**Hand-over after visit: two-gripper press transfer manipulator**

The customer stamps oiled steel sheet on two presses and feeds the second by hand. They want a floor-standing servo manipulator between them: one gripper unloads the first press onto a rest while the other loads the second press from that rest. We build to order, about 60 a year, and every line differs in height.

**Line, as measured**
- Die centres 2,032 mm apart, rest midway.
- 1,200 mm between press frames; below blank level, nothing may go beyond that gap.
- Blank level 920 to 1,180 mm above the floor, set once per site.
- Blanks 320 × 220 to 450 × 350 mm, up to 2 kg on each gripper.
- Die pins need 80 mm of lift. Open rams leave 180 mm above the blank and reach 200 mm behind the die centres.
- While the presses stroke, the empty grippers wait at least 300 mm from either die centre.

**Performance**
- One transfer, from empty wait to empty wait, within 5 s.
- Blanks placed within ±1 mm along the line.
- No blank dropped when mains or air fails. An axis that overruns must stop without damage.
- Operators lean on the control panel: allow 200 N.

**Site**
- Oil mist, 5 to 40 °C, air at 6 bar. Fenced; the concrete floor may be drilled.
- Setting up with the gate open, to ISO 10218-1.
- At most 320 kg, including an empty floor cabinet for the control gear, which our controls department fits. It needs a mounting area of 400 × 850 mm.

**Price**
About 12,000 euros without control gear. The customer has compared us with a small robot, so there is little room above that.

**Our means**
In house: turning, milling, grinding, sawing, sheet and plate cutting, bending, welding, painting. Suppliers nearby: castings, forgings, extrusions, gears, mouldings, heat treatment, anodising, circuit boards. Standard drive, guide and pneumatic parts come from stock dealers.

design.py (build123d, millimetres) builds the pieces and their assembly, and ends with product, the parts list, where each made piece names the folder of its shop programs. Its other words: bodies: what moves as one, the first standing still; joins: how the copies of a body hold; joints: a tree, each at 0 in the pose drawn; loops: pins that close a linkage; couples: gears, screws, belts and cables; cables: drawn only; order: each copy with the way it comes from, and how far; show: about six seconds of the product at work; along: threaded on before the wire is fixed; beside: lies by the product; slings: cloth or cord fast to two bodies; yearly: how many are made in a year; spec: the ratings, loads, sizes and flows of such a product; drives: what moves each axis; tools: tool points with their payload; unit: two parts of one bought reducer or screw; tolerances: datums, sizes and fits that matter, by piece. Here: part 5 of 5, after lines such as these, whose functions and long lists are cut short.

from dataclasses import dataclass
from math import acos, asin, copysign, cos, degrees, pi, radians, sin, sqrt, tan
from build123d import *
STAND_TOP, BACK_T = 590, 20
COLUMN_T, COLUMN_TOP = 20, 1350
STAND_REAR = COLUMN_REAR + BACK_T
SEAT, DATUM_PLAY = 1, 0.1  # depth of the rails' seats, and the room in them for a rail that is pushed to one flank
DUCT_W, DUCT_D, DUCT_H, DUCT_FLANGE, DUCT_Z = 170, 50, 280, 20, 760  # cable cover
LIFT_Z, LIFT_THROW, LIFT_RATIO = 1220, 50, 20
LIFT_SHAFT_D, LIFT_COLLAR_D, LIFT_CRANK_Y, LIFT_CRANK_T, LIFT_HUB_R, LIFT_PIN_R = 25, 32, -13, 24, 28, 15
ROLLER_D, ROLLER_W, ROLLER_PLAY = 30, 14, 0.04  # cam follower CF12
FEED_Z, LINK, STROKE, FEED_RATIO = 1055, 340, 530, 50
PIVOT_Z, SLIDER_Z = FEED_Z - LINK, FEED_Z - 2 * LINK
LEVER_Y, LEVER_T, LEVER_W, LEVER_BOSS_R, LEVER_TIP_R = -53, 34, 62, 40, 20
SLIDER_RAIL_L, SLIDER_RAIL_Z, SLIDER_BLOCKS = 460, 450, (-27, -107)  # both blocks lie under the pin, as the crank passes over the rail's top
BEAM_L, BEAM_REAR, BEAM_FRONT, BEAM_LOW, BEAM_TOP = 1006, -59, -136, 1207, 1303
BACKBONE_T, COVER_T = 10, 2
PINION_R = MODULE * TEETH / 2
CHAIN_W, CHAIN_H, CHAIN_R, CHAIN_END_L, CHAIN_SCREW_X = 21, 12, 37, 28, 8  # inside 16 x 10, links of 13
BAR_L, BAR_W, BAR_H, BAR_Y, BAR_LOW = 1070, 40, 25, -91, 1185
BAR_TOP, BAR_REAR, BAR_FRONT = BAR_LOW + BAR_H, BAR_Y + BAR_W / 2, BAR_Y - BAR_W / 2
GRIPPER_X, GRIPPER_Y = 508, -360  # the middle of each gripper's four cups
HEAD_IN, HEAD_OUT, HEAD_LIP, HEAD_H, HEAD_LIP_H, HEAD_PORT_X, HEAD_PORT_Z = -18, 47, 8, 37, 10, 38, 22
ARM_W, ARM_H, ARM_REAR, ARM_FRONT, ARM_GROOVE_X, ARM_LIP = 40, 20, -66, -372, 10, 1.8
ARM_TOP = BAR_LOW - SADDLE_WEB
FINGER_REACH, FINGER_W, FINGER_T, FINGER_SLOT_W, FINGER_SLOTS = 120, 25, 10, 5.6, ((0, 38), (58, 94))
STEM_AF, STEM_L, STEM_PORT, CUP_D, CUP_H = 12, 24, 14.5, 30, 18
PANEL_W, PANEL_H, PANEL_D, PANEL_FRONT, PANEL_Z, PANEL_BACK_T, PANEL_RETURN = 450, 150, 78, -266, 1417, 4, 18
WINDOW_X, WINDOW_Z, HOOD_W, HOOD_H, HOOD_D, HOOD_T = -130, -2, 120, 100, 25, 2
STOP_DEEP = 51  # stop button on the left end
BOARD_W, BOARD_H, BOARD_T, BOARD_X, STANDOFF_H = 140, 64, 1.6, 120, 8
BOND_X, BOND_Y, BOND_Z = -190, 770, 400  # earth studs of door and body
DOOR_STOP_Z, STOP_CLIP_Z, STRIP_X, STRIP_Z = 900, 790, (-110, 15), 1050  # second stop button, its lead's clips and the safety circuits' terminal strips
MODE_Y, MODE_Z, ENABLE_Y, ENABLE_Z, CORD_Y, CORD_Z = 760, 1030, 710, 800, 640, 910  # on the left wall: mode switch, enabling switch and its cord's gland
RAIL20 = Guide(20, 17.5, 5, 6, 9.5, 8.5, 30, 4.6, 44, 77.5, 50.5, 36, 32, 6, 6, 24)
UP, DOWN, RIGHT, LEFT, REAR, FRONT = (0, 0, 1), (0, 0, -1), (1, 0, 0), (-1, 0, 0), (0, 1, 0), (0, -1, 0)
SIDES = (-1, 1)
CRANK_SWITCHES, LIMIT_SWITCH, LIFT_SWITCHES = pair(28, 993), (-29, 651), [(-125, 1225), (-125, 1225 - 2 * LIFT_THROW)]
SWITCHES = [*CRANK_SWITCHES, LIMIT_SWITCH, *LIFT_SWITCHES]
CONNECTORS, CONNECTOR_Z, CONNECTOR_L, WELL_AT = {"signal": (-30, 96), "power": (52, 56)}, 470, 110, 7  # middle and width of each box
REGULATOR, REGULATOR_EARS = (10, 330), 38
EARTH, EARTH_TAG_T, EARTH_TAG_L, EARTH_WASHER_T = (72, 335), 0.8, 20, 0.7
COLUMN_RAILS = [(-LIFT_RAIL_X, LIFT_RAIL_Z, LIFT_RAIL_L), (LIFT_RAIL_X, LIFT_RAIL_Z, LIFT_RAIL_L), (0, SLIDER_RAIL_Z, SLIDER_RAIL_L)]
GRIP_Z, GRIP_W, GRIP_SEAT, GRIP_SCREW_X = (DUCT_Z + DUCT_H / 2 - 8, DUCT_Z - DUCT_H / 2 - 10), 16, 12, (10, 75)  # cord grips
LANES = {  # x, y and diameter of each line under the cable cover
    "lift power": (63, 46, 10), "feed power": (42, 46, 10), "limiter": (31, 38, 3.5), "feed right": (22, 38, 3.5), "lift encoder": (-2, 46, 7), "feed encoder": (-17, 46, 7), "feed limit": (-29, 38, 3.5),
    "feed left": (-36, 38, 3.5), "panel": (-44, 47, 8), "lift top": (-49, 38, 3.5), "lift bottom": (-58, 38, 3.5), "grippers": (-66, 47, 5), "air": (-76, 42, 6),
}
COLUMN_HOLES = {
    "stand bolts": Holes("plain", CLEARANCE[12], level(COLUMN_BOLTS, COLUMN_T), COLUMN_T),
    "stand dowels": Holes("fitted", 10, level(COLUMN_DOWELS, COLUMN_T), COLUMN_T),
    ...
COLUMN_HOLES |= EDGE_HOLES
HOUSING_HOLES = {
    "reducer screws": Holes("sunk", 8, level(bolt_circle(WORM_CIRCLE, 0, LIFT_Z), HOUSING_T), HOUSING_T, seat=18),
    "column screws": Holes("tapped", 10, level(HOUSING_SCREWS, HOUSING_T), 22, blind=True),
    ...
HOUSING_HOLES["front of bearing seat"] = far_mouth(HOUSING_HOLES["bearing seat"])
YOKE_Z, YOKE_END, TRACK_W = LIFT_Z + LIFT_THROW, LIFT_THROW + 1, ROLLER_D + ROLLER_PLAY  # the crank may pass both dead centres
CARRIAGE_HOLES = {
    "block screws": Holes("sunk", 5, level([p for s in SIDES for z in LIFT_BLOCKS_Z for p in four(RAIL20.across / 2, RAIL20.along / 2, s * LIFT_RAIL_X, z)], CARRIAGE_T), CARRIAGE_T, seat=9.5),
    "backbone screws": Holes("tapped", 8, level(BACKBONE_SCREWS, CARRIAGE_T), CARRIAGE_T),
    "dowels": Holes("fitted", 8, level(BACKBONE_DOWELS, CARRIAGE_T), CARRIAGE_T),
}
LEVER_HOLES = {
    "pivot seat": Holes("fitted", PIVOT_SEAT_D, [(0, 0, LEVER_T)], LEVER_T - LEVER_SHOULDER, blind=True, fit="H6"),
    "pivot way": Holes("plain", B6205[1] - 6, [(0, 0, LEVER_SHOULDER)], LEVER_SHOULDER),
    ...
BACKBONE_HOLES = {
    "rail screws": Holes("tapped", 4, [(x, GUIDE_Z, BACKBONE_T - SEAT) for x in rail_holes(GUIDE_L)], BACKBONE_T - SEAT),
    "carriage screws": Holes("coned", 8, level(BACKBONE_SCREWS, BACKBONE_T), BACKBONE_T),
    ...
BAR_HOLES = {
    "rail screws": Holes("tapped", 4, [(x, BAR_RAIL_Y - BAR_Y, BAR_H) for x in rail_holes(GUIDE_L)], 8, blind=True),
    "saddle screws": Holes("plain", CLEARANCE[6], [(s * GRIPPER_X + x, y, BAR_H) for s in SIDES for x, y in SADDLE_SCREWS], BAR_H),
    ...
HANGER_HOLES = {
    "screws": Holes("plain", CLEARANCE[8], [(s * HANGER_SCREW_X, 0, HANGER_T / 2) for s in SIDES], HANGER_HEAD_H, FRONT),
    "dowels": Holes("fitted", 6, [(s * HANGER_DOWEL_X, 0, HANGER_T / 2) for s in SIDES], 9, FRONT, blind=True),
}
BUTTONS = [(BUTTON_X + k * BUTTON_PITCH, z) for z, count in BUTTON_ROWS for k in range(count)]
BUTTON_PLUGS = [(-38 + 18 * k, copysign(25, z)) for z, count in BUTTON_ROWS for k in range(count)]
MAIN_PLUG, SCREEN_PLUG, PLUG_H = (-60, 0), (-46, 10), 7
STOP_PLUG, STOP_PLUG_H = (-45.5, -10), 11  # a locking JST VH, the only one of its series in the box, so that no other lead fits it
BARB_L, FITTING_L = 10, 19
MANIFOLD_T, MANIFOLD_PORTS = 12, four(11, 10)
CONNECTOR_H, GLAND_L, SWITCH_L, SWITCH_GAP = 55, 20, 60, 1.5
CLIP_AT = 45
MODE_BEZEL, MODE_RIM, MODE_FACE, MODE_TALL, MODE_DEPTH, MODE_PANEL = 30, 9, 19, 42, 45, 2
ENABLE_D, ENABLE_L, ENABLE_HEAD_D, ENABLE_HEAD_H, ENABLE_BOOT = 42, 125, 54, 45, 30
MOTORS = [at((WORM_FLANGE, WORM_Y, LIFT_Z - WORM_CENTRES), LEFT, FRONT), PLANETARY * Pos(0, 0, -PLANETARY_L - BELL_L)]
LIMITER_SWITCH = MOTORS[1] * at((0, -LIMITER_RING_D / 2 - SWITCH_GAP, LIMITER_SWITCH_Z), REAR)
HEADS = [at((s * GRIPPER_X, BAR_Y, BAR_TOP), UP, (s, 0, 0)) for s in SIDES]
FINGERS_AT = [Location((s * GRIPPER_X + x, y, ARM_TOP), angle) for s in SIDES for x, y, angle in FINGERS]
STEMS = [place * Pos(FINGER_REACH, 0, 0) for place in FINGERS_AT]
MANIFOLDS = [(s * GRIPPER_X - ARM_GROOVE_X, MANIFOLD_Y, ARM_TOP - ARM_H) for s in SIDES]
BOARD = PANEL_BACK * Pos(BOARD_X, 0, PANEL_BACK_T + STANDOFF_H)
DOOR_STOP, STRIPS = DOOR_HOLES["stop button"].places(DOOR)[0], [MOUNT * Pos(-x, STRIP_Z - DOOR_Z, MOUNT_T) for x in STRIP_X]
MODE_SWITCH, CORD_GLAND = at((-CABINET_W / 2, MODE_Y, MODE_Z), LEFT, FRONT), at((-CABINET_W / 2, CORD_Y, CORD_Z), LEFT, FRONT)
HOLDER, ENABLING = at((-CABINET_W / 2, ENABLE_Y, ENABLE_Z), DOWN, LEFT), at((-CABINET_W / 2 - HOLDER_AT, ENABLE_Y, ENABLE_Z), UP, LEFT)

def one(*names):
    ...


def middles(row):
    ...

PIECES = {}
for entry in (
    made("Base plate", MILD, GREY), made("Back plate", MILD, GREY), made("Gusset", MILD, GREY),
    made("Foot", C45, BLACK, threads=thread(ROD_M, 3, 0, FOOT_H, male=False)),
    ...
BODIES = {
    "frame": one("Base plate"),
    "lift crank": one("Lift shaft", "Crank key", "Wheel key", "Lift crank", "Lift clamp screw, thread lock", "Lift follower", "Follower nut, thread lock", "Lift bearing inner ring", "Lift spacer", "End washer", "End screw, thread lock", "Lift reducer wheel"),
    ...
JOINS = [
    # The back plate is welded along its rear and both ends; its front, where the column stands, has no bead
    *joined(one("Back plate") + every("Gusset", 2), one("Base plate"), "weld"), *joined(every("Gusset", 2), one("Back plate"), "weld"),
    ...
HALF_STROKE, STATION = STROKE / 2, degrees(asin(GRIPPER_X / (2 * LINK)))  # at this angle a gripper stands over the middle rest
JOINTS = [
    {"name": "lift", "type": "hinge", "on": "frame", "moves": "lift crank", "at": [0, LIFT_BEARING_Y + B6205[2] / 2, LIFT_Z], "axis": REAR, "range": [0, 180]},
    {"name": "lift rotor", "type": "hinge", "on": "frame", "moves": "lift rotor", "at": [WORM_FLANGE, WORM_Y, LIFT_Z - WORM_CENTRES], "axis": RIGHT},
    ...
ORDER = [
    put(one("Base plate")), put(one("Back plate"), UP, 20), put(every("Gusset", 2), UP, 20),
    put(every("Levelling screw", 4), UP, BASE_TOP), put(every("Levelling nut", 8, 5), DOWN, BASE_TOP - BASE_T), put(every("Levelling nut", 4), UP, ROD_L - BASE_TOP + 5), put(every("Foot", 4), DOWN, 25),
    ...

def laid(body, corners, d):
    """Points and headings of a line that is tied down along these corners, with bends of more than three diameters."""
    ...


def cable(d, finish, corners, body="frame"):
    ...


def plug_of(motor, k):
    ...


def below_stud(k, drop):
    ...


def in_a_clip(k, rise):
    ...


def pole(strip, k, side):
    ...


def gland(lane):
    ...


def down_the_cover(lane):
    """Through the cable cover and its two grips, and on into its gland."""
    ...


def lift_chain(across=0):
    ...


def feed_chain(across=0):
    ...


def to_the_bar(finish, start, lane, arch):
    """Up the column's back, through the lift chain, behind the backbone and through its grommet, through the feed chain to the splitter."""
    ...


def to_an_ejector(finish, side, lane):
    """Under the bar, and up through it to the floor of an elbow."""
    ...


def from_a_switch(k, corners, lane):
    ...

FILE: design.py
def to_a_cup(manifold, finger, port):
    start = Vector(manifold) + (*port, -MANIFOLD_T / 2)
    bend, barb = [(finger * Pos(x, 0, -STEM_PORT)).position for x in (65, FINGER_REACH - STEM_AF / 2 - BARB_L)]
    return cable(4, TUBE, [start, start + (copysign(28, port[0]), 0, 0), bend, barb], "bar")


def on_board(plug, high=PLUG_H):
    return (BOARD * Pos(*plug, BOARD_T + high)).position


def to_a_button(k):  # each lead in the box has a service loop of 200, so that the shell can be laid aside
    (x, z), plug = BUTTONS[k], on_board(BUTTON_PLUGS[k])
    back = PANEL_FRONT + 26
    return cable(2, LEAD, [(x, back, PANEL_Z + z), (x, back + 9 + 2.2 * (k % 5), PANEL_Z + z), (plug.X, back + 27, plug.Z), plug])


POWER, SIGNAL, LEAD, TUBE = "#e07818 rubber", "#6a6d70 rubber", "black rubber", "#3a78c8 plastic"
FIRST_POLE, MODE_POLE, ENABLE_POLE = pole(0, 0, -1), pole(1, 0, 1), pole(1, 4, -1)
MODE_LEAD, ENABLE_LEAD = (MODE_SWITCH * Pos(10, 20, 8 - MODE_DEPTH)).position, (ENABLING * Pos(0, 0, -ENABLE_L - ENABLE_BOOT)).position
LIMITER_LEAD, BETWEEN_BOXES = (LIMITER_SWITCH * Pos(0, 0, -SWITCH_L)).position, CONNECTORS["signal"][0] + CONNECTORS["signal"][1] / 2 + 3
LIFT_POWER, LIFT_ENCODER, FEED_POWER, FEED_ENCODER = [plug_of(motor, k) for motor in MOTORS for k in (0, 1)]
CABLES = [
    cable(3.5, "green and yellow rubber", [(EARTH[0], STAND_REAR + 2.4, EARTH[1] + EARTH_TAG_L), (EARTH[0], STAND_REAR + 2.4, EARTH[1] + EARTH_TAG_L + 10), gland("earth") - (0, 0, 10), gland("earth")]),
    {"d": 3.5, "finish": "green and yellow rubber", "through": [
        ["frame", below_stud(1, EARTH_TAG_L), DOWN], ["frame", below_stud(1, CLIP_AT + 10), DOWN], ["frame", [BOND_X - 25, BOND_Y + 30, BOND_Z - 160], [0.7, 0.7, 0]],
        ["door", below_stud(2, CLIP_AT + 10), UP], ["door", below_stud(2, EARTH_TAG_L), UP]]},
    {"d": 3.5, "finish": LEAD, "through": [
        *laid("door", [(DOOR_STOP * Pos(0, 0, -30)).position, (DOOR_STOP * Pos(0, 0, -45)).position, (DOOR_STOP * Pos(0, -40, -45)).position, in_a_clip(1, 30), in_a_clip(1, -10)], 3.5),
        ["frame", [BOND_X - 25, BOND_Y + 30, STOP_CLIP_Z - 115], [-0.7, -0.7, 0]],
        *laid("frame", [in_a_clip(0, -10), in_a_clip(0, 30), (-238, FIRST_POLE.Y + 20, STOP_CLIP_Z + 30), (-238, FIRST_POLE.Y + 20, FIRST_POLE.Z - 15), FIRST_POLE - (0, 0, 15), FIRST_POLE], 3.5)]},
    cable(3.5, LEAD, [MODE_LEAD, (MODE_LEAD.X, MODE_LEAD.Y, MODE_POLE.Z + 20), MODE_POLE + (0, 0, 20), MODE_POLE]),
    {"d": 7, "finish": LEAD, "through": [
        *laid("frame", [ENABLE_LEAD, ENABLE_LEAD - (0, 0, 200), (ENABLE_LEAD.X - 20, CORD_Y, ENABLE_LEAD.Z - 200), (ENABLE_LEAD.X - 20, CORD_Y, CORD_Z), CORD_GLAND.position - (5, 0, 0)], 7),
        *laid("frame", [CORD_GLAND.position + (8, 0, 0), (-220, CORD_Y, CORD_Z), (-220, CORD_Y, ENABLE_POLE.Z - 28), ENABLE_POLE - (0, 0, 28), ENABLE_POLE], 7)]},
    cable(10, POWER, [LIFT_POWER, (100, LIFT_POWER.Y, LIFT_POWER.Z), (85, 60, 980), *down_the_cover("lift power")]),
    cable(7, SIGNAL, [LIFT_ENCODER, (80, LIFT_ENCODER.Y, LIFT_ENCODER.Z), (80, LIFT_ENCODER.Y, 935), (*LANES["lift encoder"][:2], 935), *down_the_cover("lift encoder")[1:]]),
    *[cable(d, finish, [plug, (plug.X, 190, plug.Z), (LANES[lane][0], 120, plug.Z), (*LANES[lane][:2], plug.Z), *down_the_cover(lane)[1:]])
      for d, finish, plug, lane in ((10, POWER, FEED_POWER, "feed power"), (7, SIGNAL, FEED_ENCODER, "feed encoder"))],
    cable(8, LEAD, [on_board(MAIN_PLUG, 10), on_board(MAIN_PLUG, 39), (0, on_board(MAIN_PLUG, 39).Y, PANEL_Z), (0, 75, PANEL_Z), (-98, 80, 1340), (-98, 80, 1000), *down_the_cover("panel")]),
    *[from_a_switch(k, [(x, 56, z), (x, 56, z - 25)], lane) for k, ((x, z), lane) in enumerate(zip(CRANK_SWITCHES, ("feed left", "feed right")))],
    from_a_switch(SWITCHES.index(LIMIT_SWITCH), [(*LANES["feed limit"][:2], LIMIT_SWITCH[1])], "feed limit"),
    *[from_a_switch(SWITCHES.index((x, z)), [(x, y, z), (-104, y, z - 45), (-104, y, 1000)], lane) for (x, z), y, lane in zip(LIFT_SWITCHES, (50, 38), ("lift top", "lift bottom"))],
    cable(3.5, LEAD, [LIMITER_LEAD, LIMITER_LEAD - (0, 0, 14), (33, 110, LIMITER_LEAD.Z - 14), (*LANES["limiter"][:2], LIMITER_LEAD.Z - 14), down_the_cover("limiter")[1],
                      (BETWEEN_BOXES, LANES["limiter"][1], GRIP_Z[1] - 50), (BETWEEN_BOXES, LANES["limiter"][1], gland("limiter").Z - 15), gland("limiter") - (0, 0, 15), gland("limiter")]),
    cable(3.5, LEAD, [(REGULATOR[0] - 20, STAND_REAR + 57, REGULATOR[1]), (gland("pressure").X, STAND_REAR + 57, REGULATOR[1]), gland("pressure") - (0, 0, 15), gland("pressure")]),
    *[to_a_button(k) for k in range(len(BUTTONS))],
    cable(4, LEAD, [on_board(SCREEN_PLUG), on_board(SCREEN_PLUG, 22), (20, -218, PANEL_Z + 14), (WINDOW_X + 50, -218, PANEL_Z + 14)]),
    cable(4, LEAD, [on_board(STOP_PLUG, STOP_PLUG_H), on_board(STOP_PLUG, STOP_PLUG_H + 17), (20, -215, PANEL_Z - 16), (-50, -197, PANEL_Z - 16), (-140, -197, PANEL_Z - 16), (-178, -200, PANEL_Z - 2),
                    (-183, PANEL_FRONT + STOP_DEEP, PANEL_Z), (30 - PANEL_W / 2, PANEL_FRONT + STOP_DEEP, PANEL_Z)]),
    *[{"d": CHAIN_H, "finish": "black plastic", "through": run} for run in (lift_chain(), feed_chain())],
    to_the_bar(LEAD, reversed(down_the_cover("grippers")), 0, 1232),
    to_the_bar(TUBE, [(REGULATOR[0] - 32, STAND_REAR + 28, REGULATOR[1]), (-83, STAND_REAR + 28, REGULATOR[1]), (-83, 45, 420), (-83, 45, 550),
                      (*LANES["air"][:2], GRIP_Z[1] - 19), (*LANES["air"][:2], GRIP_Z[0] + 30)], 1, 1222),
    *[to_an_ejector(finish, side, lane) for side in SIDES for lane, finish in enumerate((LEAD, TUBE))],
    *[cable(6, TUBE, [(x, BAR_Y, BAR_TOP - FITTING_L + 10), (x, BAR_Y, z), (x, -170, z), (mx, -240, z), (mx, my + 12, z)], "bar")
      for side, (mx, my, top) in zip(SIDES, MANIFOLDS) for x, z in [(side * (GRIPPER_X + HEAD_PORT_X), top - MANIFOLD_T / 2)]],
    *[to_a_cup(MANIFOLDS[k // 4], finger, MANIFOLD_PORTS[(1, 3, 2, 0)[k % 4]]) for k, finger in enumerate(FINGERS_AT)],
]


def bores(row, size, **more):
    return [{"at": list(p), "d": row.d, "size": size, **more} for p in middles(row)]


def flats(place, *points):
    return [{"at": list(p), "place": place} for p in points]


# Dowels are tight in the soft piece and slide in the hardened one
HELD_CLOSE = {
    "Column": bores(COLUMN_HOLES["housing dowels"], "H7") + flats(0.05, (0, DUCT_Z, 0), (0, DUCT_Z, COLUMN_T))
    + flats(0.05, *[(x - (RAIL20.rail_w + DATUM_PLAY) / 2, z, COLUMN_T - SEAT / 2) for x, z, _ in COLUMN_RAILS[:2]]),  # the blocks' screw holes take up the rails' spacing
    "Back plate": flats(0.05, (0, SLIDER_RAIL_Z, BACK_T)),
    "Backbone": bores(BACKBONE_HOLES["dowels"], "H7", position=0.02) + flats(0.05, (0, BEAM_LOW + 10, 0), (0, BEAM_LOW + 10, BACKBONE_T)),
    "Lift housing": bores(HOUSING_HOLES["dowels"], "H7"),
    "Feed bar": bores(BAR_HOLES["hanger dowels"], "H7", position=0.02),
    "Carriage": bores(CARRIAGE_HOLES["dowels"], "H9", position=0.02),
    "Hanger": bores(HANGER_HOLES["dowels"], "H9", position=0.02),
    "Lever": [bore for seat in (LEVER_HOLES["pivot seat"], LEVER_HOLES["foot seat"]) for bore in bores(seat, seat.fit)],
}

product = {
    "name": "Two-gripper servo press transfer manipulator (pick and place robot)",
    "yearly": 60,
    "pieces": PIECES,
    "bodies": BODIES,
    "joins": JOINS,
    "joints": JOINTS,
    "loops": [
        {"between": ["beam", "lift crank"], "type": "slot", "along": RIGHT, "at": [0, LIFT_CRANK_Y - LIFT_CRANK_T - ROLLER_W / 2, YOKE_Z], "axis": REAR},
        {"between": ["lever", "slider"], "at": [0, LEVER_Y - LEVER_T / 2, SLIDER_Z], "axis": REAR},
        {"between": ["bar", "lever"], "type": "slot", "along": UP, "at": [0, LEVER_Y - LEVER_T - ROLLER_W / 2, FEED_Z], "axis": REAR},
    ],
    "couples": [
        {"follows": "lift rotor", "drive": "lift", "ratio": LIFT_RATIO, "between": ["Lift reducer worm-1", "Lift reducer wheel-1"], "unit": True},
        {"follows": "feed rotor", "drive": "feed", "ratio": FEED_RATIO, "between": ["Feed reducer input-1", "Feed reducer output-1"], "unit": True},
        {"follows": "pinion", "drive": "shuttle", "ratio": 1 / radians(PINION_R), "between": ["Pinion-1", "Fixed rack-1"]},
        {"follows": "bar", "drive": "pinion", "ratio": radians(PINION_R), "between": ["Bar rack-1", "Pinion-1"]},
    ],
    "drives": [
        {"joint": "lift", "by": ["Lift motor-1", "Lift motor rotor-1"], "rated": 77, "peak": 180, "speed": 600, "brake": True},
        {"joint": "feed", "by": ["Feed motor-1", "Feed motor rotor-1"], "rated": 225, "peak": 400, "speed": 240, "brake": True},
    ],
    # Four cups hold 96 N at 0.6 bar of vacuum and 128 N at 0.8, and their tread keeps a friction of 0.5 on oiled sheet. A 2 kg blank asks 31 N in the lift,
    # 45 N in a feed of one second, and 48 N in a stop at 7 m/s2, which is also how the feed stops when the mains fail.
    # The feed's brake is sized only to hold the linkage (100 N m at the crank against 28): should it fall at full speed, the bar slows at 9 m/s2 and the blank asks 56 N.
    # Without 24 V the ejectors go on sucking, and without air their non-return valves keep the vacuum.
    # The blank hangs from the cups, 22 under the tool point
    "tools": [{"on": f"Gripper arm-{k}", "at": [side * GRIPPER_X, GRIPPER_Y, ARM_TOP - ARM_H], "payload_kg": 2} for k, side in enumerate(SIDES, 1)],
    # The controller is left out, and with it the mains lead, isolator, 16 A breaker and the contactor that must be reset after a loss of supply
    # Rails, all from the cabinet: 230 V three-phase from each servo amplifier, 6 A rated and 18 A peak; 24 V DC, 5 A, for brakes, panel, sensors and valves.
    # The 24 V rail is buffered for a second: when the mains fail, the amplifiers stop both axes on their own braking energy, and the brakes fall at standstill.
    # Lift and feed motor, each with its 24 V brake of 0.8 A at most: amplifier and its brake relay, 10 mm cable of 4 x 1.5 and 2 x 0.5 mm2, power connector (phases on its 40 A poles).
    # Lift and feed encoder with the motor's thermal protector: amplifier's feedback input, 7 mm screened cable of 8 cores, signal connector.
    # Six proximity switches (the last on the torque limiter, where it stops the feed) and the regulator's pressure switch: PLC inputs, 3.5 mm cables of 3 cores, signal connector.
    # A trip of the limiter is latched: it shifts the feed encoder's zero by whole turns of the motor, so the feed is homed on the crank's two switches before it runs again.
    # Panel board: 24 V through its 0.5 A fuse to touch panel and buttons; 8 mm cable of 20 cores for supply, RS-485, eleven inputs and the stop button.
    # Stop buttons: one on the operator box for setting up, through its board, and one on the cabinet, outside the fence, by a 3.5 mm cable of 4 cores to the terminal strip.
    # The strip also takes two channels each from the fence's gate switch and the presses' stop circuit; each pair has its own input of the safety controller.
    # The controller stops both axes under control (category 1, 7 m/s2 at the bar), then takes the torque off both amplifiers and lets the brakes fall; the vacuum stays on.
    # Mode switch: two channels, 3.5 mm cable of 4 cores. Enabling switch: two channels and two jog buttons, 7 mm spiral cord of 7 cores. They take 11 poles of the second strip.
    # In automatic mode the gate must be shut. In set-up mode (ISO 10218-1) it may be open: an axis then moves only while the enabling switch is held in its middle position
    # and a jog button is pressed, while the other hand holds down a button on the operator box, pressed anew for each jog.
    # It moves at the amplifiers' safely limited speed of 250 mm/s, and the presses are locked out.
    # Two ejectors, each with two 1 W valves and a vacuum switch: PLC outputs and inputs, 5 mm chain cable of 8 cores beside the 6 mm air tube.
    # The signal connector's 72 poles take 16 + 21 + 20 + 8 = 65 cores and two screens.
    # Earth: 2.5 mm2 from the power connector to the stand's earth screw, and from a stud in the cabinet to one on its door.
    "cables": CABLES,
    "slings": [["Door strap-1", "frame", "door"]],
    "order": ORDER,
    # At work the base plate is anchored to the floor, behind the line's fence: at the highest blank level a jam at peak torque tips it with 1200 N m, which asks 2.4 kN of an anchor.
    # The cabinet is anchored by its four feet. The anchors belong to the site, and are left out
    "beside": one("Cabinet body"),  # it stands on its own legs, and its cables to the two connectors are left out
    "tolerances": {name: {"general": "ISO 2768-mK", "features": features} for name, features in HELD_CLOSE.items()}
    | {"together": [["Column", "Back plate"], ["Column", "Lift housing"]]},  # the column is the jig for the dowel holes of stand and lift housing, and the three stay a set
    "show": [
        {"move": {"feed": -STATION}, "seconds": 0.8}, {"move": {"lift": 180}, "seconds": 0.6}, {"move": {"lift": 0}, "seconds": 0.6},
        {"move": {"feed": STATION}, "seconds": 1.4}, {"move": {"lift": 180}, "seconds": 0.6}, {"move": {"lift": 0}, "seconds": 0.6},
        {"move": {"feed": 0}, "seconds": 0.8},
    ],
    "spec": {
        "grams": 250000,  # estimate: 220 kg for the manipulator, 30 kg for the cabinet's enclosure
        # Both passages carry vacuum: their pressure lies below ambient
        "flows": [{"of": "air", "bar": 0.8, "in": (HEADS[1] * Pos(HEAD_PORT_X, 0, 2)).position, "out": (HEADS[1] * Pos(HEAD_IN + 2, 0, HEAD_PORT_Z)).position, "bore": 4},
                  {"of": "air", "bar": 0.8, "in": (STEMS[0] * Pos(0, 0, 1 - STEM_L)).position, "out": (STEMS[0] * Pos(1 - STEM_AF / 2, 0, -STEM_PORT)).position, "bore": 1.5}],
    },
}
